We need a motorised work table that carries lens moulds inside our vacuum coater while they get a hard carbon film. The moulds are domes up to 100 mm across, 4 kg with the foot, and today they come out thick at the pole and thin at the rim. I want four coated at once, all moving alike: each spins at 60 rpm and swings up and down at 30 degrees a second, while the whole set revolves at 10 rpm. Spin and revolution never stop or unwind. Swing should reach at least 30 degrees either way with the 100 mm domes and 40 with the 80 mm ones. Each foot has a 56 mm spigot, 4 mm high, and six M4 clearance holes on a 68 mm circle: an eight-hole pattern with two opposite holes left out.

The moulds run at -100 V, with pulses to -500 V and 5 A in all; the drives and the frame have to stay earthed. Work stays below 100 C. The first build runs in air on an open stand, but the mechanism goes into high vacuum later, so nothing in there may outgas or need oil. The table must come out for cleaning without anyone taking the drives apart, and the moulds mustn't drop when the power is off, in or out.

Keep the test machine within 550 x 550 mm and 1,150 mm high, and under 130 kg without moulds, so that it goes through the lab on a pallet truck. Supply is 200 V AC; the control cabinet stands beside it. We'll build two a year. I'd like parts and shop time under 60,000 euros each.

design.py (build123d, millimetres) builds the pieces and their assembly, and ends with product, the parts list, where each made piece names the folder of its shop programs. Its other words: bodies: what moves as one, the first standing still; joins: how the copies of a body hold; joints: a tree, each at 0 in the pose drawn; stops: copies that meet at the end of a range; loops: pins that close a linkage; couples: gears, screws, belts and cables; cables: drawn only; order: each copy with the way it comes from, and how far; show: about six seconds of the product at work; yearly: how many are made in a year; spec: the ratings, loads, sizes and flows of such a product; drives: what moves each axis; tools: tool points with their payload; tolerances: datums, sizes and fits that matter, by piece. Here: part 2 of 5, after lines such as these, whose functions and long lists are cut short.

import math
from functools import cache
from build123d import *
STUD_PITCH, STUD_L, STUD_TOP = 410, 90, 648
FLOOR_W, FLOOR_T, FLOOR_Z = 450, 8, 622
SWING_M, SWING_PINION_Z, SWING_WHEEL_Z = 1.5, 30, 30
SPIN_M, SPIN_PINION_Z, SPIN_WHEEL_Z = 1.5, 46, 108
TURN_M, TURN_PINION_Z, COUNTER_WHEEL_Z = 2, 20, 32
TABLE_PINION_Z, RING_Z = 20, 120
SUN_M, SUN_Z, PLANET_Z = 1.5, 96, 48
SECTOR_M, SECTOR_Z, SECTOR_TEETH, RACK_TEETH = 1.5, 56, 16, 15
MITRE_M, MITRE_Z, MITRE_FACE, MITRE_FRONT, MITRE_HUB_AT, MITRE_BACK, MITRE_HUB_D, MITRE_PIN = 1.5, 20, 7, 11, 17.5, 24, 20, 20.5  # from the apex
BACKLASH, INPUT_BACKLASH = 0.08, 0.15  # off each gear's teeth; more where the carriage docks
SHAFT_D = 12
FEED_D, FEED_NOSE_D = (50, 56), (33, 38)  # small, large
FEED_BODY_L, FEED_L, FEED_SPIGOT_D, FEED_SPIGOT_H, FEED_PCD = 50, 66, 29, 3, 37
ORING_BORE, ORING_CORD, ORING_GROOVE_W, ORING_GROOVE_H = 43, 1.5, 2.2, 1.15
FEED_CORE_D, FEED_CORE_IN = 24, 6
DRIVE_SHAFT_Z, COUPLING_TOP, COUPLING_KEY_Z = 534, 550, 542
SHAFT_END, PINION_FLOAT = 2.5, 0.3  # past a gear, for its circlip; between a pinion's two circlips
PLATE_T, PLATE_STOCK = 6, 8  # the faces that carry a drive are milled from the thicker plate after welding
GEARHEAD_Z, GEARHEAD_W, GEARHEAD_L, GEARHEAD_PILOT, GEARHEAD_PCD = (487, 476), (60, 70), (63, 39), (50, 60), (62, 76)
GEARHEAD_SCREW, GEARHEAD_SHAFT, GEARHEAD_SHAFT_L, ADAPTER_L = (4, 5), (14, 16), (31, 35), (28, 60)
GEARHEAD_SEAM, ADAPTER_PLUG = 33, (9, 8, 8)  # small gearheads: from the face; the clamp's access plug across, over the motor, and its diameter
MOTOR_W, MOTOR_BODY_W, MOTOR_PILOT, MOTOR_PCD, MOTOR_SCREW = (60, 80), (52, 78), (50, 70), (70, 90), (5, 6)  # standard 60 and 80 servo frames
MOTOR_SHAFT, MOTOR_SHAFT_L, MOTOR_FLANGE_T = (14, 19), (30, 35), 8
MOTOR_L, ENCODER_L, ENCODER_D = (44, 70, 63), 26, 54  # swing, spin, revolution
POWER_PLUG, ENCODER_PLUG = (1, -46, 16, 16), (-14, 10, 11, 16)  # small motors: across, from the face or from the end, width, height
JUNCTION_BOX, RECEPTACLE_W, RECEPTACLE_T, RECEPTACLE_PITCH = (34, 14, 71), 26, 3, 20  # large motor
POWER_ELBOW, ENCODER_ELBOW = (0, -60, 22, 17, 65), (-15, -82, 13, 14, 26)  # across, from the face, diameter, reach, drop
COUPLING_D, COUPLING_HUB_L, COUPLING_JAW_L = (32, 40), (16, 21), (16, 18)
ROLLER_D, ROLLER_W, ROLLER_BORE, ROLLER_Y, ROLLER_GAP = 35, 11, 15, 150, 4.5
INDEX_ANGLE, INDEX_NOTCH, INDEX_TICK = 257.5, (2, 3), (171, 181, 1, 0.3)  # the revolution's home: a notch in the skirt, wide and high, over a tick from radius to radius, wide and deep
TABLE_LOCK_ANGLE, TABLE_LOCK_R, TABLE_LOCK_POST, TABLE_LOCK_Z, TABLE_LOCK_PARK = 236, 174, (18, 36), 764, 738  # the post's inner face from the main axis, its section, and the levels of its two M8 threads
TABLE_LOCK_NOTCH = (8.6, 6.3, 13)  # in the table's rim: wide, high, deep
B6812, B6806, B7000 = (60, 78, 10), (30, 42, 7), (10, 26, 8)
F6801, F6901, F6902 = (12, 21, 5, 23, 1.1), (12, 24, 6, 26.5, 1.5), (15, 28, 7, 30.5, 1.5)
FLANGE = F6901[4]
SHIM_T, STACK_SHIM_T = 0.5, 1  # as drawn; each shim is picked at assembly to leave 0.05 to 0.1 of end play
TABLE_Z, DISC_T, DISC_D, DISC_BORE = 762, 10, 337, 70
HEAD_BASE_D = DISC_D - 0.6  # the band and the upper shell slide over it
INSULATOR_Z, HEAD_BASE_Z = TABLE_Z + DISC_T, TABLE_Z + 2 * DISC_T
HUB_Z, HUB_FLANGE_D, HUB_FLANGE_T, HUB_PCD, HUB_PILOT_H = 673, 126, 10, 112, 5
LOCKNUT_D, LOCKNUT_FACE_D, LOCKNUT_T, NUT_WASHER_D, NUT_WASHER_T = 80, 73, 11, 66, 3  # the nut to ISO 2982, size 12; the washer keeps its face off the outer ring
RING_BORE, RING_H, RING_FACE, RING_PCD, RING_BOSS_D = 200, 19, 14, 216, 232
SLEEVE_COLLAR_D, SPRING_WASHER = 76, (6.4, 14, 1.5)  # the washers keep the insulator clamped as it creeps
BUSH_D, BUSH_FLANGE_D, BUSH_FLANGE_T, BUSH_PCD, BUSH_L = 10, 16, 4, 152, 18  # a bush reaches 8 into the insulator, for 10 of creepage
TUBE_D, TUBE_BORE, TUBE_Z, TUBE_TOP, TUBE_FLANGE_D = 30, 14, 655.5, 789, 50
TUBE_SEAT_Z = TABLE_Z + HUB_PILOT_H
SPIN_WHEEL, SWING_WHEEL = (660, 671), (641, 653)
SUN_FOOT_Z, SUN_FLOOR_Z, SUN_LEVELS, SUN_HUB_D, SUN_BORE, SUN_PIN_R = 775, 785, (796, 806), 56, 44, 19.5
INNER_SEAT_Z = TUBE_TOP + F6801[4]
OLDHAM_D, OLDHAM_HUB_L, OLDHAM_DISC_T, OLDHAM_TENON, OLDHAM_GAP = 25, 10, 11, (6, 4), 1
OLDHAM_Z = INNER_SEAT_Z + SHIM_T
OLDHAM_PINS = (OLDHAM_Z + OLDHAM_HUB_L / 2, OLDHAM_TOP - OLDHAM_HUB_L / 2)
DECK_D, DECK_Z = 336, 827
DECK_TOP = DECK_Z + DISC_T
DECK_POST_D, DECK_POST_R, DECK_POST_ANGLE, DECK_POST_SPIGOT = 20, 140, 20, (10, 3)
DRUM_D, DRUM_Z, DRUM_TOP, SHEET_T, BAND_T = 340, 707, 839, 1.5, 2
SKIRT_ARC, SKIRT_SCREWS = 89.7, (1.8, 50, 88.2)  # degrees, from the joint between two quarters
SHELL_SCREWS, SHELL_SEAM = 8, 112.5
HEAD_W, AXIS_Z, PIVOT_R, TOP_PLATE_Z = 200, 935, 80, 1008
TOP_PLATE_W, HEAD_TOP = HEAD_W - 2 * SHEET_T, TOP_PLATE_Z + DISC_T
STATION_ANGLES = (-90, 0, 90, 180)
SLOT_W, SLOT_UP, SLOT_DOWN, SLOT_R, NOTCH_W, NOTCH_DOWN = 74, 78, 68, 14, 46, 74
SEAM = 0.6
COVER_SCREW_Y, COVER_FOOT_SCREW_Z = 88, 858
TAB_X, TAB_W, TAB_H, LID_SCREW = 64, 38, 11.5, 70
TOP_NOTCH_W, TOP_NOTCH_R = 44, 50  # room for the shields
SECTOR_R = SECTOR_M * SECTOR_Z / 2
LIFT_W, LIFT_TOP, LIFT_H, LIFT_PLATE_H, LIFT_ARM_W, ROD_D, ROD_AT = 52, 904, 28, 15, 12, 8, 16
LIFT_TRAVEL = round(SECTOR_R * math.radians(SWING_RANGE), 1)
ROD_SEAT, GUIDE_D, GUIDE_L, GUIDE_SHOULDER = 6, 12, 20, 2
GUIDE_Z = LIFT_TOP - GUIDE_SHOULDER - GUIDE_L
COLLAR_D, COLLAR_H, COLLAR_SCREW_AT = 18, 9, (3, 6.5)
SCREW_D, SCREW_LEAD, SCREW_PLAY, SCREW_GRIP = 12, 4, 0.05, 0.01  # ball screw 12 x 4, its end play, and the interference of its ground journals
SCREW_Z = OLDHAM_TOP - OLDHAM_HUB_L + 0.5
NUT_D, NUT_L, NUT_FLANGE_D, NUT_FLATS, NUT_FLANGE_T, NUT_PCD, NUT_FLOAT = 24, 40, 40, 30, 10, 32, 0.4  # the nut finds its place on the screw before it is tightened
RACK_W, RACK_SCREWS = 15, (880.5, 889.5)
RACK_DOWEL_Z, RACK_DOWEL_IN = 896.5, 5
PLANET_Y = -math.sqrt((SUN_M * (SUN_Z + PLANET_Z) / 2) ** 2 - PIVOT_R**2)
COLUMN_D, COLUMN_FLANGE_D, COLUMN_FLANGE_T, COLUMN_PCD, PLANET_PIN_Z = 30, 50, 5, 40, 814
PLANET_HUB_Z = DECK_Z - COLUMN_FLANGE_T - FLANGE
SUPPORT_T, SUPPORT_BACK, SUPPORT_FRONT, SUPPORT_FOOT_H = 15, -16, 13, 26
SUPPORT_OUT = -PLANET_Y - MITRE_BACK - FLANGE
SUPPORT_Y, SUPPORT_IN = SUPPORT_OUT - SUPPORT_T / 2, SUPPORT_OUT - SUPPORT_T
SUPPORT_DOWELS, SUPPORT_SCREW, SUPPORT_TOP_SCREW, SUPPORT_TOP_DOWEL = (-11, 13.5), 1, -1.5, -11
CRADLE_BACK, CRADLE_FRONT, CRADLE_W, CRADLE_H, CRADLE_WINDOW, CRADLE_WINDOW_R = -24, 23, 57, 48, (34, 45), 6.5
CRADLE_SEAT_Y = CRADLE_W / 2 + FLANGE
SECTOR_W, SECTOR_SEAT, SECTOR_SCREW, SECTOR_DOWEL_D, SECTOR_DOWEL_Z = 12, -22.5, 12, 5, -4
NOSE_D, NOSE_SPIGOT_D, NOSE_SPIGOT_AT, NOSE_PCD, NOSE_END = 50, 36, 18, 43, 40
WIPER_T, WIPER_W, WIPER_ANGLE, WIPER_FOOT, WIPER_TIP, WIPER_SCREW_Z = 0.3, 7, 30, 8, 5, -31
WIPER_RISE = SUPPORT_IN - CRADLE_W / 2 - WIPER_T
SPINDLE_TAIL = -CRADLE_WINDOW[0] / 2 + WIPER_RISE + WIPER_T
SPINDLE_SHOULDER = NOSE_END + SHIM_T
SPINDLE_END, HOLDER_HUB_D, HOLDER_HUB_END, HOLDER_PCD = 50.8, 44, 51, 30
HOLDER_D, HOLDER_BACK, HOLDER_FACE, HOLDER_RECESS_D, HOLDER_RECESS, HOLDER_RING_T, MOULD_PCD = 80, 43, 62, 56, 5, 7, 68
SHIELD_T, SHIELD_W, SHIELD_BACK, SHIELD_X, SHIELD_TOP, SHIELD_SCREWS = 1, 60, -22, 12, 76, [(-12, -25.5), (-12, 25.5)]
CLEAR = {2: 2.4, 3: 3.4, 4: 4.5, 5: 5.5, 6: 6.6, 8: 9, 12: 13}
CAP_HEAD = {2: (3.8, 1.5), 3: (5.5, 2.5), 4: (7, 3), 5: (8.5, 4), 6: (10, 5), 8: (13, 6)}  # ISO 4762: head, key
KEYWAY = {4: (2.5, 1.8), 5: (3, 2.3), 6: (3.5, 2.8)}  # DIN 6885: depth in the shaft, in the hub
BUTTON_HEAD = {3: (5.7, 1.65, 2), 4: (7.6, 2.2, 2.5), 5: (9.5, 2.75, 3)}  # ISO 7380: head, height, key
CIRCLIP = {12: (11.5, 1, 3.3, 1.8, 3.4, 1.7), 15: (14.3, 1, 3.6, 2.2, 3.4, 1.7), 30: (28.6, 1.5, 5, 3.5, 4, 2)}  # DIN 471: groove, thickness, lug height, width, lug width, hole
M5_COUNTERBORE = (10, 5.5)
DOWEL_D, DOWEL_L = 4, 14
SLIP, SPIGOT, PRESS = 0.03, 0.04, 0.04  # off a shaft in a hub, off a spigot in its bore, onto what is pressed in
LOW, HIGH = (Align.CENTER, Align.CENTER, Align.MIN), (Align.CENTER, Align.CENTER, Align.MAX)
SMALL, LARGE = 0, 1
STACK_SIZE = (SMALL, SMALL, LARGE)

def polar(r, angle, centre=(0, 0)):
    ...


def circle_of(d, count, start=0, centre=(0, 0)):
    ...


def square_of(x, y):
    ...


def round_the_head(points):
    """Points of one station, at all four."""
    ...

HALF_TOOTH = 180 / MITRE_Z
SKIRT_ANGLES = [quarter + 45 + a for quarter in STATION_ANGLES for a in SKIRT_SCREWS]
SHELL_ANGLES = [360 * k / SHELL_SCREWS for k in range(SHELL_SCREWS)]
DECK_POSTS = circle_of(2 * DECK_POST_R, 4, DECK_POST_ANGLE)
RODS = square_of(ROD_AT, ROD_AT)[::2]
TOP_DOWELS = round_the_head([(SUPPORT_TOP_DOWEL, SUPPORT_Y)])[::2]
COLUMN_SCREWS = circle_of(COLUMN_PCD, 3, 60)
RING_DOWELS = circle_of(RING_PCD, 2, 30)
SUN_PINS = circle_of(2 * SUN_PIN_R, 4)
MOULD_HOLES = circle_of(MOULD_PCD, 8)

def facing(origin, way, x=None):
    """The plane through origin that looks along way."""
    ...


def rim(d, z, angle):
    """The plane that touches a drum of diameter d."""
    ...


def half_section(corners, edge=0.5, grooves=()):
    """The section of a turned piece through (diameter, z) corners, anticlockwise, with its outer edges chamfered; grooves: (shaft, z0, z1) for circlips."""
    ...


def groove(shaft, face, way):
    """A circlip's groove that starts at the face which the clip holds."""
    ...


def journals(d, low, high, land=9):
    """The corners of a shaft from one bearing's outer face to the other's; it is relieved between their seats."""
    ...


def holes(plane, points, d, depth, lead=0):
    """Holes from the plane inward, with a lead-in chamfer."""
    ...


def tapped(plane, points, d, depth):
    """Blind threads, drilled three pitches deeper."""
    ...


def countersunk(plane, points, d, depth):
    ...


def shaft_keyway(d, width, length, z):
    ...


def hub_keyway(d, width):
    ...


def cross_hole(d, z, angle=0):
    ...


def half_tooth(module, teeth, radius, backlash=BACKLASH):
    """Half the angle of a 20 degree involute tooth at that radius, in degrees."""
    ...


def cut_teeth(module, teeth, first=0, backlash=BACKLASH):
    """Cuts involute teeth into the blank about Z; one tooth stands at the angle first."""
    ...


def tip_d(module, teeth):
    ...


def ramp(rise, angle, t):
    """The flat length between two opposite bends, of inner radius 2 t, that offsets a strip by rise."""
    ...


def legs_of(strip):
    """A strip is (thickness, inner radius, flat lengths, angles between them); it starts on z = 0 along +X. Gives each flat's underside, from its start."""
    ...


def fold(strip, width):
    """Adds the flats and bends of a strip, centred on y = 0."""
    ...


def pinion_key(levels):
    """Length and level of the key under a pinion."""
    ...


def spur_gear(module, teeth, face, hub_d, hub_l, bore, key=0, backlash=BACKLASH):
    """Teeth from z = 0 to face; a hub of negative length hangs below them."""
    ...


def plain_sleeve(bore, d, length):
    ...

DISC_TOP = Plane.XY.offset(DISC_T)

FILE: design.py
def make_table():
    with BuildPart() as table:
        Cylinder(DISC_D / 2, DISC_T, align=LOW)
        holes(DISC_TOP, [(0, 0)], DISC_BORE, DISC_T)
        holes(DISC_TOP, circle_of(HUB_PCD, 6) + circle_of(RING_PCD, 6), 6, DISC_T)
        holes(DISC_TOP, circle_of(BUSH_PCD, 6, 30), BUSH_D, DISC_T)
        holes(DISC_TOP, RING_DOWELS, DOWEL_D, DISC_T)
        for angle in SKIRT_ANGLES:
            tapped(rim(DISC_D, DISC_T / 2, angle), [(0, 0)], 3, 6)
        width, height, deep = TABLE_LOCK_NOTCH
        for quarter in STATION_ANGLES:
            with Locations(rim(DISC_D, 0, TABLE_LOCK_ANGLE + quarter)):
                Box(2 * height, width, 2 * deep, mode=Mode.SUBTRACT)
    return table.part


def make_ring_gear():
    tip, step = tip_d(TURN_M, RING_Z), RING_FACE - RING_H
    with BuildPart() as gear:
        revolve(half_section([(RING_BORE, -RING_H), (tip, -RING_H), (tip, step), (RING_BOSS_D, step), (RING_BOSS_D, 0), (RING_BORE, 0)], 0.3), Axis.Z)
        holes(Plane.XY, circle_of(RING_PCD, 6), CLEAR[6], RING_H)
        holes(Plane.XY, RING_DOWELS, DOWEL_D, RING_H)
        cut_teeth(TURN_M, RING_Z)
    return gear.part


def make_insulator():
    with BuildPart() as disc:
        Cylinder(HEAD_BASE_D / 2, DISC_T, align=LOW)
        holes(DISC_TOP, [(0, 0)], SLEEVE_COLLAR_D + 0.5, DISC_T)
        holes(DISC_TOP, circle_of(BUSH_PCD, 6, 30), BUSH_D + 2, DISC_T)  # room for it to grow when hot
        holes(DISC_TOP, DECK_POSTS, 8, 1.5)  # room for the tips of the deck's screws
        for angle in SHELL_ANGLES:
            tapped(rim(HEAD_BASE_D, DISC_T / 2, angle), [(0, 0)], 3, 9)
    return disc.part


def make_head_base():
    with BuildPart() as base:
        Cylinder(HEAD_BASE_D / 2, DISC_T, align=LOW)
        holes(DISC_TOP, [(0, 0)], DISC_BORE, DISC_T)
        holes(DISC_TOP, circle_of(BUSH_PCD, 6, 30) + DECK_POSTS, 6, DISC_T)
        holes(DISC_TOP, DECK_POSTS, *DECK_POST_SPIGOT)
        for angle in SHELL_ANGLES:
            tapped(rim(HEAD_BASE_D, DISC_T / 2, angle), [(0, 0)], 3, 6)
    return base.part


SPIN_WHEEL_KEY_Z = (SPIN_WHEEL[0] + HUB_Z) / 2


def make_middle_tube():
    """z = 0 is the shoulder that lies on its upper bearing."""
    low, top, hub, flange, wheel, floor = (z - TUBE_SEAT_Z for z in (TUBE_Z, TUBE_TOP, HUB_Z, SUN_FOOT_Z, SPIN_WHEEL[0] - STACK_SHIM_T, SUN_FLOOR_Z))
    seat, deep, slip, pilot = F6801[1], F6801[2] - 0.5, TUBE_D - SLIP, TUBE_D - 0.06
    with BuildPart() as tube:
        revolve(half_section([(seat, low), (slip, low), (slip, hub), (TUBE_D, hub), (TUBE_D, 0), (34, 0), (34, 2), (TUBE_FLANGE_D, 2), (TUBE_FLANGE_D, flange), (pilot, flange),
                              (pilot, top), (seat, top), (seat, top - deep), (TUBE_BORE, top - deep), (TUBE_BORE, low + deep), (seat, low + deep)], 0.3,
                             [groove(30, wheel, -1), groove(30, floor + 0.1, 1)]), Axis.Z)
        shaft_keyway(TUBE_D, 6, 12, SPIN_WHEEL_KEY_Z - TUBE_SEAT_Z)
        holes(Plane.XY.offset(flange), SUN_PINS, DOWEL_D, flange - 2)
    return tube.part


def make_spin_wheel():
    return spur_gear(SPIN_M, SPIN_WHEEL_Z, SPIN_WHEEL[1] - SPIN_WHEEL[0], 37, HUB_Z - SPIN_WHEEL[1], TUBE_D, 6, INPUT_BACKLASH)


def make_sun_gear():
    """It insulates the biased planets from the earthed tube, and is driven by four pins."""
    tip, floor, low, top = tip_d(SUN_M, SUN_Z), *(z - SUN_FOOT_Z for z in (SUN_FLOOR_Z, *SUN_LEVELS))
    with BuildPart() as gear:
        revolve(half_section([(TUBE_D, 0), (SUN_HUB_D, 0), (SUN_HUB_D, low), (tip, low), (tip, top), (SUN_BORE, top), (SUN_BORE, floor), (TUBE_D, floor)], 0.3), Axis.Z)
        holes(Plane.XY.offset(floor), SUN_PINS, DOWEL_D + 0.1, floor)
        cut_teeth(SUN_M, SUN_Z)
    return gear.part


SWING_WHEEL_KEY_Z = sum(SWING_WHEEL) / 2 + 0.5


def make_inner_shaft():
    """z = 0 is the underside of its wheel."""
    low, high, top, pin = (z - SWING_WHEEL[0] for z in (TUBE_Z - F6801[4], INNER_SEAT_Z, OLDHAM_Z + OLDHAM_HUB_L - 0.5, OLDHAM_PINS[0]))
    slip = SHAFT_D - SLIP
    with BuildPart() as shaft:
        revolve(half_section([(0, -SHAFT_END), (slip, -SHAFT_END), *journals(SHAFT_D, low, high), (slip, top), (0, top)], grooves=[groove(12, 0, -1)]), Axis.Z)
        shaft_keyway(SHAFT_D, 4, 10, SWING_WHEEL_KEY_Z - SWING_WHEEL[0])
        cross_hole(4, pin)
    return shaft.part


def make_swing_wheel():
    return spur_gear(SWING_M, SWING_WHEEL_Z, SWING_WHEEL[1] - SWING_WHEEL[0], 17, TUBE_Z - F6801[4] - SWING_WHEEL[1], SHAFT_D, 4, INPUT_BACKLASH)


def make_deck_post():
    length, spigot, deep = DECK_Z - HEAD_BASE_Z - DISC_T, DECK_POST_SPIGOT[0] - 0.06, DECK_POST_SPIGOT[1] - 0.5
    with BuildPart() as post:
        revolve(half_section([(CLEAR[6], -deep), (spigot, -deep), (spigot, 0), (DECK_POST_D, 0), (DECK_POST_D, length), (spigot, length), (spigot, length + deep), (CLEAR[6], length + deep)], 0.3), Axis.Z)
    return post.part


# Drum


def rolled_shell(t, height, arc, screws, level, notch=None):
    """Part of a ring on the discs' rims, from the angle 0."""
    with BuildPart() as shell:
        revolve(half_section([(DISC_D, 0), (DISC_D + 2 * t, 0), (DISC_D + 2 * t, height), (DISC_D, height)], 0), Axis.Z, arc)
        for angle in screws:
            holes(rim(DRUM_D + 4, level, angle), [(0, 0)], CLEAR[3], 5)
        if notch:
            with Locations(rim(DRUM_D, 0, notch)):
                Box(2 * INDEX_NOTCH[1], INDEX_NOTCH[0], 4 * t, mode=Mode.SUBTRACT)
    return shell.part


SKIRT = (SHEET_T, INSULATOR_Z - DRUM_Z - 0.2, SKIRT_ARC, [a - (90 - SKIRT_ARC) / 2 for a in SKIRT_SCREWS], TABLE_Z + DISC_T / 2 - DRUM_Z, (INDEX_ANGLE - 45) % 90 - (90 - SKIRT_ARC) / 2)
BAND = (BAND_T, DISC_T - 0.4, 359.6, [(a - SHELL_SEAM) % 360 for a in SHELL_ANGLES], DISC_T / 2 - 0.2)
SHELL = (SHEET_T, DRUM_TOP - HEAD_BASE_Z - 0.2, 360, BAND[3], DISC_T / 2 - 0.2)


def make_drum_skirt():
    with BuildPart() as skirt:
        add(rolled_shell(*SKIRT))
        holes(rim(DRUM_D + 4, TABLE_LOCK_Z - DRUM_Z, (TABLE_LOCK_ANGLE - 45) % 90 - (90 - SKIRT_ARC) / 2), [(0, 0)], CLEAR[8], 5)
    return skirt.part


def make_drum_band():
    return rolled_shell(*BAND)


def make_drum_shell():
    return rolled_shell(*SHELL)


# Head frame and lift

DISC_UNDER = facing((0, 0, 0), (0, 0, -1))
SUPPORTS = (-SUPPORT_Y, SUPPORT_Y)


def from_below(points):
    return [(x, -y) for x, y in points]


def make_deck():
    """The top of the drum; the stations stand on it."""
    with BuildPart() as deck:
        Cylinder(DECK_D / 2, DISC_T, align=LOW)
        holes(DISC_TOP, [(0, 0)], B7000[1] - 4, DISC_T)
        holes(DISC_TOP, [(0, 0)], B7000[1], B7000[2], 0.5)
        holes(DISC_TOP, RODS, ROD_D, ROD_SEAT, 0.5)
        holes(DISC_TOP, RODS, 2.5, DISC_T)  # vents
        holes(DISC_TOP, round_the_head([(0, PLANET_Y)]), COLUMN_D, DISC_T)
        holes(DISC_TOP, round_the_head([(x, PLANET_Y + y) for x, y in COLUMN_SCREWS]), 5, DISC_T)
        holes(DISC_TOP, round_the_head([(SUPPORT_SCREW, y) for y in SUPPORTS]), CLEAR[6], DISC_T)
        holes(DISC_TOP, round_the_head([(x, y) for y in SUPPORTS for x in SUPPORT_DOWELS]), DOWEL_D, DISC_T)
        countersunk(DISC_TOP, DECK_POSTS, 6, DISC_T)
        holes(DISC_UNDER, from_below(DECK_POSTS), *DECK_POST_SPIGOT)
    return deck.part


def make_top_plate():
    with BuildPart() as plate:
        with BuildSketch() as flat:
            RectangleRounded(TOP_PLATE_W, TOP_PLATE_W, 3)
            with PolarLocations(TOP_NOTCH_R + TOP_PLATE_W / 4, 4):
                RectangleRounded(TOP_PLATE_W / 2, TOP_NOTCH_W, 10, mode=Mode.SUBTRACT)
        extrude(amount=DISC_T)
        holes(DISC_UNDER, [(0, 0)], B7000[1] - 4, DISC_T)
        holes(DISC_UNDER, [(0, 0)], B7000[1], B7000[2], 0.5)
        holes(DISC_UNDER, from_below(RODS), ROD_D, ROD_SEAT, 0.5)
        holes(DISC_TOP, RODS, 2.5, DISC_T)  # vents
        posts = round_the_head([(SUPPORT_TOP_SCREW, y) for y in SUPPORTS])
        holes(DISC_TOP, posts, CLEAR[5], DISC_T)
        holes(DISC_TOP, posts, *M5_COUNTERBORE)
        holes(DISC_TOP, TOP_DOWELS, DOWEL_D, DISC_T)
        holes(DISC_TOP, square_of(LID_SCREW, LID_SCREW), 3, DISC_T)
        for side in (1, -1):
            tapped(facing((side * TOP_PLATE_W / 2, 0, COVER_SCREW_Z - TOP_PLATE_Z), (side, 0, 0)), [(-COVER_SCREW_Y, 0), (COVER_SCREW_Y, 0)], 3, 6)
    return plate.part


COVER_SCREW_Z = TOP_PLATE_Z + 3.5
LIFT_RELIEF_R = 4.5


def make_lift():
    """z = 0 is its top."""
    with BuildPart() as lift:
        Box(LIFT_W, LIFT_W, LIFT_PLATE_H, align=HIGH)
        with BuildSketch() as cross:
            Rectangle(LIFT_W, LIFT_ARM_W)
            Rectangle(LIFT_ARM_W, LIFT_W)
            fillet(cross.vertices().sort_by_distance((0, 0, 0))[:4], LIFT_RELIEF_R)
        extrude(amount=-LIFT_H)
        holes(Plane.XY, [(0, 0)], NUT_D + NUT_FLOAT, LIFT_H, 0.3)
        holes(Plane.XY, RODS, ROD_D + 0.5, LIFT_PLATE_H)
        holes(DISC_UNDER.offset(LIFT_PLATE_H), from_below(RODS), GUIDE_D, LIFT_PLATE_H - GUIDE_SHOULDER, 0.3)
        tapped(Plane.XY, circle_of(NUT_PCD, 4), 4, 7.5)
        for angle in STATION_ANGLES:
            holes(rim(LIFT_W, RACK_DOWEL_Z - LIFT_TOP, angle), [(0, 0)], DOWEL_D, RACK_DOWEL_IN + 0.5)
            for z in RACK_SCREWS:
                tapped(rim(LIFT_W, z - LIFT_TOP, angle), [(0, 0)], 4, 8)
    return lift.part


BUFFER_BORE = ROD_D + 0.2
COLLAR_ZS = (DECK_TOP, TOP_PLATE_Z - COLLAR_H)
LOWER_BUFFER_L = GUIDE_Z - LIFT_TRAVEL - COLLAR_ZS[0] - COLLAR_H
UPPER_BUFFER_L = COLLAR_ZS[1] - LIFT_TOP - LIFT_TRAVEL


def make_lower_buffer():
    """It lies on a rod's lower collar."""
    return plain_sleeve(BUFFER_BORE, GUIDE_D, LOWER_BUFFER_L)


def make_upper_buffer():
    """It rides on the lift, round a rod, and meets the upper collar."""
    return plain_sleeve(BUFFER_BORE, GUIDE_D, UPPER_BUFFER_L)


RACK_PITCH = math.pi * SECTOR_M
RACK_BACK = LIFT_W / 2 + SHIM_T - (PIVOT_R - SECTOR_R)


def make_rack():
    """Its pitch line is the Y axis, its teeth point along +X, and its middle tooth stands at the origin."""
    root, foot, end = -1.25 * SECTOR_M, LIFT_TOP - LIFT_H - AXIS_Z, RACK_TEETH * RACK_PITCH / 2
    half = lambda x: RACK_PITCH / 4 - BACKLASH / 2 - x * math.tan(math.radians(20))
    teeth = [(x, (k - RACK_TEETH // 2) * RACK_PITCH + side * half(x)) for k in range(RACK_TEETH) for x, side in ((root, -1), (SECTOR_M, -1), (SECTOR_M, 1), (root, 1))]
    with BuildPart() as rack:
        with BuildSketch():
            Polygon((RACK_BACK, foot), (root, foot), *teeth, (root, end), (RACK_BACK, end), align=None)
        extrude(amount=RACK_W / 2, both=True)
        screws = [(z - AXIS_Z, 0) for z in RACK_SCREWS]
        holes(Plane.YZ.offset(root), screws, CLEAR[4], root - RACK_BACK)
        holes(Plane.YZ.offset(root), screws, 7.5, RACK_COUNTERBORE)
        holes(Plane.YZ.offset(root), [(RACK_DOWEL_Z - AXIS_Z, 0)], DOWEL_D, root - RACK_BACK)
    return rack.part


RACK_COUNTERBORE = 4.4


def make_rack_shim():
    """Cut in thicknesses of 0.1 to 1; the one that gives its sector 0.15 of backlash goes behind the rack. Its x runs down from the lift's top."""
    with BuildPart() as shim:
        with BuildSketch():
            Rectangle(LIFT_H, RACK_W, align=(Align.MIN, Align.CENTER))
            with Locations(*[(LIFT_TOP - z, 0) for z in (*RACK_SCREWS, RACK_DOWEL_Z)]):
                Circle(CLEAR[4] / 2, mode=Mode.SUBTRACT)
        extrude(amount=SHIM_T)
    return shim.part


def make_shaft_column():
    bore, d, top = F6901[1], COLUMN_D - SPIGOT, AXIS_Z - MITRE_BACK - FLANGE - DECK_Z
    with BuildPart() as column:
        revolve(half_section([(bore, -COLUMN_FLANGE_T), (COLUMN_FLANGE_D, -COLUMN_FLANGE_T), (COLUMN_FLANGE_D, 0), (d, 0), (d, top), (bore, top)], 0.3), Axis.Z)
        holes(Plane.XY, COLUMN_SCREWS, CLEAR[5], COLUMN_FLANGE_T)
    return column.part


def pinned_shaft(length, seats, pins):
    """A shaft with a slip seat and a cross hole for a gear at each end."""
    slip = SHAFT_D - SLIP
    with BuildPart() as shaft:
        revolve(half_section([(0, 0), (slip, 0), *journals(SHAFT_D, seats[0], length - seats[1]), (slip, length), (0, length)]), Axis.Z)
        cross_hole(3, pins[0])
        cross_hole(3, length - pins[1])
    return shaft.part


MITRE_SEAT, MITRE_PIN_IN = MITRE_BACK - MITRE_FRONT, MITRE_PIN - MITRE_FRONT


def make_planet_shaft():
    return pinned_shaft(AXIS_Z - MITRE_FRONT - SUN_LEVELS[0], (PLANET_HUB_Z - SUN_LEVELS[0], MITRE_SEAT), (PLANET_PIN_Z - SUN_LEVELS[0], MITRE_PIN_IN))


def make_cross_shaft():
    return pinned_shaft(-PLANET_Y - 2 * MITRE_FRONT, (MITRE_SEAT, MITRE_SEAT), (MITRE_PIN_IN, MITRE_PIN_IN))


def make_planet_gear():
    with BuildPart() as gear:
        add(spur_gear(SUN_M, PLANET_Z, SUN_LEVELS[1] - SUN_LEVELS[0], MITRE_HUB_D, PLANET_HUB_Z - SUN_LEVELS[1], SHAFT_D))
        cross_hole(3, PLANET_PIN_Z - SUN_LEVELS[0])
    return gear.part


# Stations

SUPPORT_TOE = TOP_PLATE_W / 2 - PIVOT_R


def make_pivot_support():
    """It lies flat: x outward and y up, from the pivot."""
    low, top, boss = DECK_TOP - AXIS_Z, TOP_PLATE_Z - AXIS_Z, -SUPPORT_BACK
    toe = low + SUPPORT_FOOT_H
    with BuildPart() as support:
        with BuildSketch() as flat:
            Polygon((SUPPORT_BACK, low), (SUPPORT_TOE, low), (SUPPORT_TOE, toe), (SUPPORT_FRONT, toe + 10), (SUPPORT_FRONT, -boss), (boss, -boss / 2), (boss, boss / 2),
                    (SUPPORT_FRONT, boss), (SUPPORT_FRONT, top), (SUPPORT_BACK, top), align=None)
            fillet(flat.vertices().filter_by_position(Axis.Y, low + 1, top - 1), 10)
        extrude(amount=SUPPORT_T / 2, both=True)
        holes(Plane.XY.offset(SUPPORT_T / 2), [(0, 0)], F6901[1], SUPPORT_T, 0.3)
        tapped(Plane.XY.offset(SUPPORT_T / 2), [(0, WIPER_SCREW_Z)], 4, 7.5)
        sole = facing((0, low, 0), (0, -1, 0))
        holes(sole, [(x, 0) for x in SUPPORT_DOWELS], DOWEL_D, 9)
        tapped(sole, [(SUPPORT_SCREW, 0)], 6, 12)
        tapped(facing((0, top, 0), (0, 1, 0)), [(SUPPORT_TOP_SCREW, 0)], 5, 10)
        holes(facing((0, top, 0), (0, 1, 0)), [(SUPPORT_TOP_DOWEL, 0)], DOWEL_D, 9)  # used on two of the eight
        tapped(Plane.YZ.offset(SUPPORT_TOE), [(COVER_FOOT_SCREW_Z - AXIS_Z, 0)], 3, 6)
    return support.part


PIVOT_JOURNAL_L = 6.5


def make_pivot_pin():
    """Its collar is shut in between the support and the cradle's bearing, whose face is z = 0."""
    near, far, spigot = SUPPORT_IN - CRADLE_SEAT_Y, SUPPORT_OUT - CRADLE_SEAT_Y, F6901[1] - SLIP
    with BuildPart() as pin:
        revolve(half_section([(0, -PIVOT_JOURNAL_L), (SHAFT_D, -PIVOT_JOURNAL_L), (SHAFT_D, 0), (17, 0), (17, 0.5), (28, 0.5), (28, near), (spigot, near), (spigot, far), (0, far)], 0.3), Axis.Z)
    return pin.part


def make_cradle():
    with BuildPart() as cradle:
        with BuildSketch():
            with Locations(((CRADLE_BACK + CRADLE_FRONT) / 2, 0)):
                RectangleRounded(CRADLE_FRONT - CRADLE_BACK, CRADLE_W, 2)
            RectangleRounded(*CRADLE_WINDOW, CRADLE_WINDOW_R, mode=Mode.SUBTRACT)
        extrude(amount=CRADLE_H / 2, both=True)
        for side in (1, -1):
            holes(facing((0, side * CRADLE_W / 2, 0), (0, side, 0)), [(0, 0)], F6901[1], CRADLE_W / 2)
        front, back = Plane.YZ.offset(CRADLE_FRONT), facing((SECTOR_SEAT, 0, 0), (-1, 0, 0))
        holes(front, [(0, 0)], NOSE_SPIGOT_D, CRADLE_FRONT - CRADLE_WINDOW[0] / 2 + 1.5, 0.5)
        holes(front, circle_of(NOSE_PCD, 4, 45), 3, CRADLE_FRONT - CRADLE_WINDOW[0] / 2 + 1)
        with Locations(back):
            Box(SECTOR_W + 0.05, CRADLE_H, 2, align=LOW, mode=Mode.SUBTRACT)
        holes(back, [(0, -SECTOR_SCREW), (0, SECTOR_SCREW)], CLEAR[4], 8)
        holes(back, [(0, -SECTOR_DOWEL_Z)], SECTOR_DOWEL_D, 8)
        tapped(Plane.XY.offset(CRADLE_H / 2), SHIELD_SCREWS, 3, 6.5)
    return cradle.part


SECTOR_ARC = SECTOR_TEETH * 360 / SECTOR_Z


def make_sector():
    """Its teeth look along -X, with a gap in the middle."""
    tip = tip_d(SECTOR_M, SECTOR_Z) / 2
    with BuildPart() as sector:
        with BuildSketch():
            Circle(tip)
            Polygon((0, 0), polar(2 * tip, 180 - SECTOR_ARC / 2), polar(2 * tip, 180 + SECTOR_ARC / 2), align=None, mode=Mode.INTERSECT)
            with Locations((SECTOR_SEAT, 0)):
                Rectangle(tip, 2 * tip, align=(Align.MIN, Align.CENTER), mode=Mode.SUBTRACT)
        extrude(amount=SECTOR_W / 2, both=True)
        seat = Plane.YZ.offset(SECTOR_SEAT)
        tapped(seat, [(-SECTOR_SCREW, 0), (SECTOR_SCREW, 0)], 4, 8.5)
        holes(seat, [(SECTOR_DOWEL_Z, 0)], SECTOR_DOWEL_D, 8)
        cut_teeth(SECTOR_M, SECTOR_Z, 180 / SECTOR_Z)
    return sector.part


WIPER = (WIPER_T, 2 * WIPER_T, (WIPER_FOOT + 0.5, ramp(WIPER_RISE, WIPER_ANGLE, WIPER_T), WIPER_TIP), (WIPER_ANGLE, -WIPER_ANGLE))


def make_wiper_spring():
    """Two at each station carry the bias past the bearings: one presses on the cradle's side, one on the spindle's tail."""
    with BuildPart() as wiper:
        fold(WIPER, WIPER_W)
        holes(Plane.XY.offset(WIPER_T), [(WIPER_FOOT / 2, 0)], 4.2, WIPER_T)
    return wiper.part


def make_nose():
    """Like the spindle, its hub and the holder, it is measured along z from the pivot."""
    bore, spigot, floor, end = F6902[1], NOSE_SPIGOT_D - SPIGOT, MITRE_BACK + FLANGE, NOSE_END - FLANGE
    with BuildPart() as nose:
        revolve(half_section([(31.5, NOSE_SPIGOT_AT), (spigot, NOSE_SPIGOT_AT), (spigot, CRADLE_FRONT), (NOSE_D, CRADLE_FRONT), (NOSE_D, end), (bore, end), (bore, floor), (31.5, floor)], 0.3), Axis.Z)
        holes(Plane.XY.offset(end), circle_of(NOSE_PCD, 4, 45), CLEAR[3], end - CRADLE_FRONT)
    return nose.part


SPINDLE_KEY_AT = (SPINDLE_SHOULDER + SPINDLE_END) / 2


def make_spindle():
    d, slip = F6902[0], SHAFT_D - SLIP
    with BuildPart() as spindle:
        revolve(half_section([(0, SPINDLE_TAIL), (7, SPINDLE_TAIL), (7, MITRE_FRONT), (slip, MITRE_FRONT), (slip, MITRE_BACK), (d, MITRE_BACK), (d, SPINDLE_SHOULDER),
                              (slip, SPINDLE_SHOULDER), (slip, SPINDLE_END), (0, SPINDLE_END)], 0.3), Axis.Z)
        cross_hole(3, MITRE_PIN)
        shaft_keyway(SHAFT_D, 4, 8, SPINDLE_KEY_AT)
        tapped(Plane.XY.offset(SPINDLE_END), [(0, 0)], 5, 10.5)
    return spindle.part


def make_holder_hub():
    d = HOLDER_HUB_D - SPIGOT
    with BuildPart() as hub:
        revolve(half_section([(SHAFT_D, SPINDLE_SHOULDER), (22, SPINDLE_SHOULDER), (22, HOLDER_BACK), (d, HOLDER_BACK), (d, HOLDER_HUB_END), (SHAFT_D, HOLDER_HUB_END)], 0.3), Axis.Z)
        hub_keyway(SHAFT_D, 4)
        holes(Plane.XY.offset(HOLDER_HUB_END), circle_of(HOLDER_PCD, 4, 45), 3, HOLDER_HUB_END - HOLDER_BACK)
    return hub.part


HOLDER_FLOOR, HOLDER_RING_AT = HOLDER_FACE - HOLDER_RECESS, HOLDER_FACE - HOLDER_RING_T


def make_holder():
    boss, room, chamfer = HOLDER_RECESS_D - SPIGOT, HOLDER_HUB_END + 4.2, 4
    with BuildPart() as holder:
        revolve(half_section([(HOLDER_HUB_D, HOLDER_BACK), (HOLDER_D - 2 * chamfer, HOLDER_BACK), (HOLDER_D, HOLDER_BACK + chamfer), (HOLDER_D, HOLDER_RING_AT), (boss, HOLDER_RING_AT), (boss, HOLDER_FLOOR),
                              (6, HOLDER_FLOOR), (6, room), (18, room), (18, HOLDER_HUB_END), (HOLDER_HUB_D, HOLDER_HUB_END)], 0.3), Axis.Z)
        countersunk(Plane.XY.offset(HOLDER_FLOOR), circle_of(HOLDER_PCD, 4, 45), 3, HOLDER_FLOOR - HOLDER_HUB_END)
        tapped(Plane.XY.offset(HOLDER_RING_AT), MOULD_HOLES[::4], 4, 6.5)
    return holder.part


RING_COUNTERBORE = 4.2


def make_holder_ring():
    """The mould's foot is centred in its bore and screwed to its six M4 holes."""
    face = Plane.XY.offset(HOLDER_RING_T)
    with BuildPart() as ring:
        revolve(half_section([(HOLDER_RECESS_D, 0), (HOLDER_D, 0), (HOLDER_D, HOLDER_RING_T), (HOLDER_RECESS_D, HOLDER_RING_T)], 0.3), Axis.Z)
        holes(face, MOULD_HOLES[::4], CLEAR[4], HOLDER_RING_T)
        holes(face, MOULD_HOLES[::4], 7.5, RING_COUNTERBORE)
        holes(face, MOULD_HOLES[1:4] + MOULD_HOLES[5:], 4, HOLDER_RING_T)
    return ring.part


SHIELD = (SHIELD_T, SHIELD_T, (SHIELD_X - SHIELD_T - SHIELD_BACK, SHIELD_TOP - CRADLE_H / 2 - 2 * SHIELD_T), (90,))


def make_shield():
    """It closes the cradle, and keeps the plasma from the slot above the holder."""
    upright, height = legs_of(SHIELD)[1], SHIELD[2][1]
    with BuildPart() as shield:
        fold(SHIELD, SHIELD_W)
        with BuildSketch(upright) as corners:
            with Locations((height - SHIELD_W / 2, 0)):
                Rectangle(SHIELD_W, 2 * SHIELD_W, align=(Align.MIN, Align.CENTER))
                Circle(SHIELD_W / 2, mode=Mode.SUBTRACT)
        extrude(amount=SHIELD_T, mode=Mode.SUBTRACT)
        holes(Plane.XY.offset(SHIELD_T), [(x - SHIELD_BACK, y) for x, y in SHIELD_SCREWS], CLEAR[3], SHIELD_T)
    return shield.part


# Covers of the head

COVER_Z = DECK_TOP + 0.5
COVER_H = HEAD_TOP - SHEET_T - COVER_Z
COVER_MID = COVER_Z + COVER_H / 2
COVER = (SHEET_T, SHEET_T, (HEAD_W / 2 - 2 * SHEET_T - SEAM / 2, HEAD_W - 4 * SHEET_T, HEAD_W / 2 - 2 * SHEET_T - SEAM / 2), (90, 90))


def make_head_cover():
    """Half of the head: one side, and half of the front and the back. Its y runs down."""
    front, side, back = legs_of(COVER)
    lengths, pivot = COVER[2], COVER_MID - AXIS_Z
    with BuildPart() as cover:
        fold(COVER, COVER_H)
        for plane, middle in ((front, -SEAM / 2), (side, lengths[1] / 2), (back, lengths[2] + SEAM / 2)):
            with BuildSketch(plane):
                with Locations((middle, pivot - SLOT_UP)):
                    RectangleRounded(SLOT_W, SLOT_UP + SLOT_DOWN, SLOT_R, align=(Align.CENTER, Align.MIN))
                with Locations((middle, pivot + NOTCH_DOWN)):
                    RectangleRounded(NOTCH_W, NOTCH_DOWN, 3, align=(Align.CENTER, Align.MAX))
            extrude(amount=SHEET_T, mode=Mode.SUBTRACT)
        screws = [(way * y, COVER_MID - z) for y, z in ((COVER_SCREW_Y, COVER_SCREW_Z), (SUPPORT_Y, COVER_FOOT_SCREW_Z)) for way in (1, -1)]
        holes(side.offset(SHEET_T), [(lengths[1] / 2 + x, y) for x, y in screws], CLEAR[3], SHEET_T)
    return cover.part


LID_GAP = 0.4  # between a tab and the cover
LID = (SHEET_T, SHEET_T, (TAB_H - 2 * SHEET_T, HEAD_W + 2 * LID_GAP - 2 * SHEET_T, TAB_H - 2 * SHEET_T), (90, 90))


def make_lid():
    """Four tabs hold the covers' front and back."""
    top, length = legs_of(LID)[1], LID[2][1]
    with BuildPart() as lid:
        fold(LID, HEAD_W)
        with BuildSketch(top):
            with Locations((length / 2, 0)):
                Rectangle(length - 2 * SHEET_T, HEAD_W)
                with Locations((0, -TAB_X), (0, TAB_X)):
                    Rectangle(2 * length, TAB_W)
        extrude(amount=2 * TAB_H, both=True, mode=Mode.INTERSECT)
        holes(top.offset(SHEET_T), [(length / 2 + x, y) for x, y in square_of(LID_SCREW, LID_SCREW)], CLEAR[3], SHEET_T)
    return lid.part


# Bought: fasteners


def key_socket(across, top, depth):
    with BuildSketch(Plane.XY.offset(top)) as socket:
        RegularPolygon(across / 2, 6, major_radius=False)
    extrude(socket.sketch, amount=-depth, mode=Mode.SUBTRACT)


def shank(d, length):
    return [(0, -length), (0.8 * d, -length), (d, 0.1 * d - length)]


@cache
def make_cap_screw(d, length):
    head, key = CAP_HEAD[d]
    with BuildPart() as screw:
        revolve(half_section([*shank(d, length), (d, 0), (head, 0), (head, 0.9 * d), (head - 0.2 * d, d), (0, d)], 0), Axis.Z)
        key_socket(key, d, 0.55 * d)
    return screw.part


@cache
def make_button_screw(d, length):
    head, height, key = BUTTON_HEAD[d]
    with BuildPart() as screw:
        revolve(half_section([*shank(d, length), (d, 0), (head, 0), (head, height), (0, height)], 0), Axis.Z)
        fillet(screw.edges().sort_by(Axis.Z)[-1], 0.85 * height)
        key_socket(key, height, 0.6 * height)
    return screw.part


@cache
def make_countersunk_screw(d, length):
    with BuildPart() as screw:
        revolve(half_section([*shank(d, length), (d, -0.62 * d), (2.24 * d, 0), (0, 0)], 0), Axis.Z)
        key_socket(2 * d / 3, 0, 0.44 * d)
    return screw.part


@cache
def make_set_screw(d, length):
    with BuildPart() as screw:
        revolve(half_section([*shank(d, length), (d, 0), (0, 0)], 0), Axis.Z)
        key_socket(d / 2, 0, 0.6 * d)
    return screw.part


def make_stud():
    with BuildPart() as stud:
        revolve(half_section([(0, -STUD_L), (12, -STUD_L), (12, 0), (0, 0)], 1), Axis.Z)
    return stud.part


@cache
def make_pin(d, length):
    with BuildPart() as pin:
        revolve(half_section([(0, 0), (d, 0), (d, length), (0, length)], 0.08 * d), Axis.Z)
    return pin.part


@cache
def make_grooved_pin(d, length, start, end):
    # The ridges, which bite from start to end, are drawn as a swelling
    with BuildPart() as pin:
        add(make_pin(d, length))
        revolve(half_section([(0, start), (d, start), (d + PRESS, start + 0.2), (d + PRESS, end - 0.2), (d, end), (0, end)], 0), Axis.Z)
    return pin.part


@cache
def make_nut(d, across, height):
    with BuildPart() as nut:
        with BuildSketch():
            RegularPolygon(across / 2, 6, major_radius=False)
        extrude(amount=height)
        lead = min(across / 20, height / 4)
        revolve(half_section([(d, 0), (across, 0), (1.16 * across, lead), (1.16 * across, height - lead), (across, height), (d, height)], 0), Axis.Z, mode=Mode.INTERSECT)
    return nut.part


@cache
def make_washer(bore, d, t):
    with BuildPart() as washer:
        revolve(half_section([(bore, 0), (d, 0), (d, t), (bore, t)], 0), Axis.Z)
    return washer.part


@cache
def make_key(width, length):
    with BuildPart() as key:
        with BuildSketch():
            SlotOverall(length, width)
        extrude(amount=width)
    return key.part


@cache
def make_circlip(shaft):
    seat, t, lug, width, lug_w, hole = CIRCLIP[shaft]
    with BuildPart() as clip:
        with BuildSketch():
            with Locations((0, 0.2 * width)):
                Circle(seat / 2 + 0.8 * width)
            Rectangle(3 * lug_w, seat, align=(Align.CENTER, Align.MAX))
            Circle(seat / 2 + lug, mode=Mode.INTERSECT)
            Circle(seat / 2, mode=Mode.SUBTRACT)
            Rectangle(lug_w, seat, align=(Align.CENTER, Align.MAX), mode=Mode.SUBTRACT)
            with Locations(*[(x, -math.sqrt((seat / 2 + lug - hole) ** 2 - lug_w**2)) for x in (-lug_w, lug_w)]):
                Circle(hole / 2, mode=Mode.SUBTRACT)
        extrude(amount=t)
    return clip.part

def make_locknut():
    """A radial screw at its back presses a threaded insert on the hub's thread, so it locks without being tightened."""
    # Screw and insert are drawn as a socket only
    with BuildPart() as nut:
        revolve(half_section([(B6812[0], 0), (LOCKNUT_D, 0), (LOCKNUT_D, LOCKNUT_T - 2), (LOCKNUT_FACE_D, LOCKNUT_T), (B6812[0], LOCKNUT_T)]), Axis.Z)
        with PolarLocations(LOCKNUT_D / 2, 4):
            Box(6, 7, 2 * LOCKNUT_T, mode=Mode.SUBTRACT)
        holes(rim(LOCKNUT_D, 3.5, 135), [(0, 0)], 3, 4)
    return nut.part


def make_stop_collar():
    """Slit along +Y; its screw goes in from +X."""
    seat = Plane.YZ.offset(COLLAR_SCREW_AT[0])
    screw = [(COLLAR_SCREW_AT[1], COLLAR_H / 2)]
    with BuildPart() as collar:
        add(plain_sleeve(ROD_D, COLLAR_D, COLLAR_H))
        Box(1, COLLAR_D, COLLAR_H, align=(Align.CENTER, Align.MIN, Align.MIN), mode=Mode.SUBTRACT)
        holes(seat.offset(COLLAR_D), screw, CAP_HEAD[3][0] + 0.3, COLLAR_D)
        holes(seat, screw, CLEAR[3], COLLAR_SCREW_AT[0])
        holes(seat, screw, 3, COLLAR_D)
    return collar.part


# Bought: bearings, seals and gears


def race(size):
    return size[0] + 0.32 * (size[1] - size[0])


@cache
def make_inner_ring(size):
    with BuildPart() as ring:
        revolve(half_section([(size[0], 0), (race(size), 0), (race(size), size[2]), (size[0], size[2])], 0.2), Axis.Z)
    return ring.part


@cache
def make_outer_ring(size):
    """With its shields; a flange lies on z = 0."""
    # The balls are left out
    bore, d, width, *flange = size
    inner, land = race(size) + 0.1, d + bore - race(size)
    outside = [(flange[0], 0), (flange[0], flange[1]), (d, flange[1])] if flange else [(d, 0)]
    with BuildPart() as ring:
        revolve(half_section([(inner, 0.3), (land, 0.3), (land, 0), *outside, (d, width), (land, width), (land, width - 0.3), (inner, width - 0.3)], 0.2), Axis.Z)
    return ring.part


def make_roller():
    # A ball bearing that runs on its outer ring, drawn as one solid
    with BuildPart() as roller:
        add(make_inner_ring((ROLLER_BORE, ROLLER_D, ROLLER_W)))
        add(make_outer_ring((ROLLER_BORE, ROLLER_D, ROLLER_W)))
        with Locations((0, 0, 0.3)):
            add(make_washer(ROLLER_BORE + 2, ROLLER_D - 2, ROLLER_W - 0.6))
    return roller.part


def make_o_ring():
    with BuildPart() as ring:
        Torus((ORING_BORE + ORING_CORD) / 2, ORING_CORD / 2)
    return ring.part


def make_mitre_gear():
    """The apex of its pitch cone is the origin, its hub points along +Z, and a tooth stands at +X."""
    pitch_r, slant = MITRE_M * MITRE_Z / 2, math.sqrt(0.5)
    cone, teeth, high = pitch_r / slant, MITRE_Z / slant, MITRE_M * slant
    toe = 1 - MITRE_FACE / cone
    radii = (cone - 1.25 * MITRE_M, cone - 0.2 * MITRE_M, cone + 1.2 * MITRE_M)
    flanks = [[polar(r, side * (180 / teeth - half_tooth(MITRE_M, teeth, r))) for r in radii] for side in (1, -1)]
    sections = []
    for size in (toe - 0.1, 1.1):
        left, right = [[(size * x, size * y) for x, y in flank] for flank in flanks]
        with BuildSketch(Plane((0, 0, 2 * pitch_r * size), (1, 0, -1), (1, 0, 1)).rotated((0, 0, HALF_TOOTH))) as gap:
            with BuildLine():
                ThreePointArc(*left)
                ThreePointArc(*right)
                Line(left[0], right[0])
                Line(left[2], right[2])
            make_face()
        sections.append(gap.sketch)
    gap = loft(sections)
    with BuildPart() as gear:
        revolve(half_section([(SHAFT_D, MITRE_FRONT), (2 * (2 * pitch_r * toe - MITRE_FRONT), MITRE_FRONT), (2 * toe * (pitch_r + high), toe * (pitch_r - high)), (2 * (pitch_r + high), pitch_r - high),
                              (2 * (2 * pitch_r - MITRE_HUB_AT), MITRE_HUB_AT), (MITRE_HUB_D, MITRE_HUB_AT), (MITRE_HUB_D, MITRE_BACK), (SHAFT_D, MITRE_BACK)], 0), Axis.Z)
        with PolarLocations(0, MITRE_Z):
            add(gap, mode=Mode.SUBTRACT)
        cross_hole(3.02, MITRE_PIN)
    return gear.part


def make_ball_screw():
    """Sold with its ends turned to order; z = 0 is its foot."""
    # The ball track is left out
    d, width, tight = B7000[0], B7000[2], B7000[0] + SCREW_GRIP
    low, seat, shoulder, top = (z - SCREW_Z for z in (DECK_TOP - width, DECK_TOP, SCREW_SHOULDER, TOP_PLATE_Z + width - 0.5))
    with BuildPart() as screw:
        revolve(half_section([(0, 0), (d - SLIP, 0), (d - SLIP, low), (tight, low), (tight, seat), (SCREW_D, seat), (SCREW_D, shoulder), (tight, shoulder), (tight, top), (0, top)], 0.3), Axis.Z)
        cross_hole(4, OLDHAM_PINS[1] - SCREW_Z, 90)
    return screw.part


SCREW_SHOULDER = TOP_PLATE_Z - SCREW_PLAY - SHIM_T


def make_ball_nut():
    """z = 0 is the face of its flange, whose flats pass the guide rods."""
    bore, d, end = SCREW_D + 0.1, NUT_D - SPIGOT, NUT_FLANGE_T - NUT_L
    with BuildPart() as nut:
        revolve(half_section([(bore, end), (d, end), (d, 0), (NUT_FLANGE_D, 0), (NUT_FLANGE_D, NUT_FLANGE_T), (bore, NUT_FLANGE_T)], 0.3), Axis.Z)
        Box(NUT_FLATS, 2 * NUT_FLANGE_D, 2 * NUT_L, mode=Mode.INTERSECT)
        holes(Plane.XY.offset(NUT_FLANGE_T), circle_of(NUT_PCD, 4, 45), CLEAR[4], NUT_FLANGE_T)
    return nut.part


@cache
def make_oldham_hub(bore):
    """z = 0 is its back; its tenon and its pin hole lie along X."""
    width, height = OLDHAM_TENON
    with BuildPart() as hub:
        Cylinder(OLDHAM_D / 2, OLDHAM_HUB_L + height, align=LOW)
        with Locations(*[(0, side * (OLDHAM_D + width) / 2, OLDHAM_HUB_L) for side in (1, -1)]):
            Box(2 * OLDHAM_D, OLDHAM_D, 2 * height, align=LOW, mode=Mode.SUBTRACT)
        holes(DISC_UNDER, [(0, 0)], bore, OLDHAM_HUB_L + 0.5, 0.3)
        cross_hole(4.02, OLDHAM_HUB_L / 2)
    return hub.part


def make_oldham_disc():
    """It takes up the offset between inner shaft and ball screw, and insulates the one from the other."""
    width, depth = OLDHAM_TENON[0] + 0.04, OLDHAM_TENON[1] + 0.2
    with BuildPart() as disc:
        Cylinder(OLDHAM_D / 2, OLDHAM_DISC_T, align=LOW)
        Box(OLDHAM_D, width, depth, align=LOW, mode=Mode.SUBTRACT)
        with Locations((0, 0, OLDHAM_DISC_T)):
            Box(width, OLDHAM_D, depth, align=HIGH, mode=Mode.SUBTRACT)
    return disc.part


# Bought: the drive stacks. A coupling's z = 0 is its top, a feedthrough's, a gearhead's and a motor's its mounting face.

FEED_CORE = (FEED_CORE_IN - FEED_L, -FEED_CORE_IN)


@cache
def make_feedthrough_housing(size):
    # Bearings, magnet, pole pieces and fluid are drawn as one core on the shaft
    bore, room, spigot, (low, high) = SHAFT_D + 0.1, FEED_CORE_D + 0.1, FEED_SPIGOT_D - SPIGOT, FEED_CORE
    with BuildPart() as housing:
        revolve(half_section([(bore, -FEED_L), (FEED_NOSE_D[size], -FEED_L), (FEED_NOSE_D[size], -FEED_BODY_L), (FEED_D[size], -FEED_BODY_L), (FEED_D[size], 0), (spigot, 0),
                              (spigot, FEED_SPIGOT_H), (bore, FEED_SPIGOT_H), (bore, high + 0.05), (room, high + 0.05), (room, low - 0.05), (bore, low - 0.05)], 0.3), Axis.Z)
        with BuildSketch():
            Circle(ORING_BORE / 2 + ORING_GROOVE_W)
            Circle(ORING_BORE / 2, mode=Mode.SUBTRACT)
        extrude(amount=-ORING_GROOVE_H, mode=Mode.SUBTRACT)
        tapped(Plane.XY, circle_of(FEED_PCD, 4), 4, 10)
    return housing.part


@cache
def make_feedthrough_shaft(levels):
    """Its ends are made to order, with keyways and with grooves for the pinion's circlips."""
    foot, hub, top = (z - FLOOR_Z for z in (DRIVE_SHAFT_Z, levels[0], levels[2] + PINION_FLOAT))
    (low, high), slip, (length, level) = FEED_CORE, SHAFT_D - SLIP, pinion_key(levels)
    with BuildPart() as shaft:
        revolve(half_section([(0, foot), (slip, foot), (slip, low), (FEED_CORE_D, low), (FEED_CORE_D, high), (slip, high), (slip, top + SHAFT_END), (0, top + SHAFT_END)],
                             grooves=[groove(12, hub, -1), groove(12, top, 1)]), Axis.Z)
        shaft_keyway(SHAFT_D, 4, 12, COUPLING_KEY_Z - FLOOR_Z)
        shaft_keyway(SHAFT_D, 4, length, level - FLOOR_Z)
    return shaft.part


JAW_ARC, JAW_AT = 44, -112  # degrees
COUPLING_SCREW = (180, -90)  # upper hub, lower hub


def wedges(d, bore, arc, count, first):
    with BuildSketch() as ring:
        for angle in (first + 360 * k / count for k in range(count)):
            Polygon((0, 0), polar(d, angle - arc / 2), polar(d, angle + arc / 2), align=None)
        Circle(d / 2, mode=Mode.INTERSECT)
        Circle(bore / 2, mode=Mode.SUBTRACT)
    return ring.sketch


def coupling_hub_sizes(size, lower):
    """Bore, key, and the level of the set screw."""
    level = -COUPLING_HUB_L[size] * (1.5 if lower else 0.5) - lower * COUPLING_JAW_L[size]
    return (GEARHEAD_SHAFT[size], 5, level) if lower else (SHAFT_D, 4, level)


@cache
def make_coupling_hub(size, lower):
    d, length, jaw = COUPLING_D[size], COUPLING_HUB_L[size], COUPLING_JAW_L[size] - 1.5
    bore, key, level = coupling_hub_sizes(size, lower)
    with BuildPart() as hub:
        with Locations((0, 0, level)):
            Cylinder(d / 2, length)
            Cylinder(bore / 2, length, mode=Mode.SUBTRACT)
        hub_keyway(bore, key)
        extrude(Pos(0, 0, level + (length / 2 if lower else -length / 2 - jaw)) * wedges(d, 0.55 * d, JAW_ARC, 3, JAW_AT + (0 if lower else 60)), amount=jaw, dir=(0, 0, 1))
        holes(rim(d, level, COUPLING_SCREW[lower]), [(0, 0)], 4, d / 2)
    return hub.part


@cache
def make_coupling_spider(size):
    d, length = COUPLING_D[size], COUPLING_JAW_L[size]
    with BuildPart() as spider:
        with Locations((0, 0, -COUPLING_HUB_L[size])):
            Cylinder(d / 2 - 0.3, length, align=HIGH)
            Cylinder(4, length, align=HIGH, mode=Mode.SUBTRACT)
        extrude(wedges(d, 0.55 * d, JAW_ARC, 6, JAW_AT), amount=COUPLING_HUB_L[size] + length, dir=(0, 0, -1), mode=Mode.SUBTRACT)
    return spider.part


GEARHEAD_FLANGE_T, GEARHEAD_ROOM, GEARHEAD_COLLAR = 8, 40, 20


def fluted_square(width, pcd, flute, corner):
    """The section of a housing whose corners are relieved for its flange screws."""
    with BuildSketch() as section:
        RectangleRounded(width, width, corner)
        with PolarLocations(pcd / 2 + width / 2 - flute, 4, 45):
            SlotOverall(width, 2 * flute, mode=Mode.SUBTRACT)
    return section.sketch


@cache
def make_gearhead_housing(size):
    width, length, flute = GEARHEAD_W[size], GEARHEAD_L[size], 0.15 * GEARHEAD_W[size] - 2
    section = lambda z, less=0, wider=0: Pos(0, 0, z) * fluted_square(width - less, GEARHEAD_PCD[size], flute + wider, 5)
    with BuildPart() as housing:
        with BuildSketch():
            RectangleRounded(width, width, 5)
        extrude(amount=-GEARHEAD_FLANGE_T)
        if size == SMALL:  # a seam parts the ring gear from the bearing housing, whose flutes widen toward the flange
            loft([section(-GEARHEAD_FLANGE_T, wider=2), section(-GEARHEAD_SEAM)], ruled=True)
            extrude(section(-GEARHEAD_SEAM, 1, 0.5), amount=SEAM, dir=(0, 0, -1))
            extrude(section(-length), amount=length - GEARHEAD_SEAM - SEAM, dir=(0, 0, 1))
        else:
            extrude(section(0), amount=length, dir=(0, 0, -1))
        Cylinder((GEARHEAD_PILOT[size] - SPIGOT) / 2, PLATE_T - 1, align=LOW)
        holes(Plane.XY.offset(PLATE_T), [(0, 0)], GEARHEAD_COLLAR + 0.1, length)
        holes(Plane.XY.offset(-12), [(0, 0)], GEARHEAD_ROOM, length)
        holes(Plane.XY, circle_of(GEARHEAD_PCD[size], 4, 45), GEARHEAD_SCREW[size], GEARHEAD_FLANGE_T)
    return housing.part


def adapter_face(size):
    return -GEARHEAD_L[size] - ADAPTER_L[size]


@cache
def make_gearhead_adapter(size):
    width, top, foot = MOTOR_W[size], -GEARHEAD_L[size], adapter_face(size)
    with BuildPart() as adapter:
        with BuildSketch(Plane.XY.offset(top)):
            RectangleRounded(width, width, 4)
        extrude(amount=-ADAPTER_L[size])
        if size == LARGE:  # its corners fall away from the smaller housing
            revolve(half_section([(0, foot), (1.5 * width, foot), (1.5 * width, top - 20), (width, top), (0, top)], 0), Axis.Z, mode=Mode.INTERSECT)
        else:
            x, z, d = ADAPTER_PLUG
            with BuildSketch(facing((x, -width / 2, foot + z), (0, -1, 0))):
                Circle(d / 2 + 0.5)
                Circle(d / 2, mode=Mode.SUBTRACT)
                RegularPolygon(d / 4, 6, major_radius=False)
            extrude(amount=-2, mode=Mode.SUBTRACT)
        sole = facing((0, 0, foot), (0, 0, -1))
        holes(sole, [(0, 0)], MOTOR_SHAFT[size] + 16, ADAPTER_L[size])
        holes(sole, [(0, 0)], MOTOR_PILOT[size], 4, 0.5)
        tapped(sole, circle_of(MOTOR_PCD[size], 4, 45), MOTOR_SCREW[size], 14)
    return adapter.part


def shaft_key(d, width, length, z):
    with BuildSketch(Plane.YZ) as key:
        with Locations((0, z)):
            SlotOverall(length, width, rotation=90)
    extrude(key.sketch, amount=d / 2 - KEYWAY[width][0] + width)


CARRIER = (-13, -28)


@cache
def make_gearhead_output(size):
    d, end, carrier = GEARHEAD_SHAFT[size], GEARHEAD_SHAFT_L[size], GEARHEAD_ROOM - 2
    with BuildPart() as output:
        revolve(half_section([(0, CARRIER[1]), (carrier, CARRIER[1]), (carrier, CARRIER[0]), (GEARHEAD_COLLAR, CARRIER[0]), (GEARHEAD_COLLAR, PLATE_T + 1), (d, PLATE_T + 1), (d, end), (0, end)]), Axis.Z)
        shaft_key(d, 5, 14, end - 9)
    return output.part


MOTOR_KEY = (5, 6)


@cache
def make_gearhead_input(size):
    foot, bore, hub = adapter_face(size) + 6, MOTOR_SHAFT[size], MOTOR_SHAFT[size] + 14
    floor, collar, seat = adapter_face(size) + MOTOR_SHAFT_L[size] + 1, GEARHEAD_ROOM - 0.1, 0.1 - GEARHEAD_L[size]
    with BuildPart() as sun:
        revolve(half_section([(bore, foot), (hub, foot), (hub, seat), (collar, seat), (collar, seat + 8), (14, seat + 8),
                              (14, CARRIER[1] - 0.1), (0, CARRIER[1] - 0.1), (0, floor), (bore, floor)]), Axis.Z)
        with Locations((0, 0, foot)):
            Box(bore / 2 + KEYWAY[MOTOR_KEY[size]][1], MOTOR_KEY[size], floor - foot, align=(Align.MIN, Align.CENTER, Align.MIN), mode=Mode.SUBTRACT)
    return sun.part


ROTOR_D, SOCKET_H, PLUG_THREAD_L = (28, 44), 4, 5


def motor_sockets(stack):
    """Where the power and the encoder plug sit on the motor's front."""
    if STACK_SIZE[stack] == LARGE:
        return (POWER_ELBOW[0], -MOTOR_BODY_W[LARGE] / 2 - JUNCTION_BOX[1] - RECEPTACLE_T, POWER_ELBOW[1]), (ENCODER_ELBOW[0], -ENCODER_D / 2, ENCODER_ELBOW[1])
    front = -MOTOR_BODY_W[SMALL] / 2
    return (POWER_PLUG[0], front, POWER_PLUG[1]), (ENCODER_PLUG[0], front, ENCODER_PLUG[1] - MOTOR_L[stack] - ENCODER_L)


def socket_pins(d):
    """A keyed socket, or the room for it in a plug."""
    with BuildSketch() as pins:
        Circle(d / 2)
        Rectangle(d - 1, d, mode=Mode.INTERSECT)
    return pins.sketch


SOCKET_D = ((10, 7), (16, 9))  # power and encoder, of a small and of a large motor
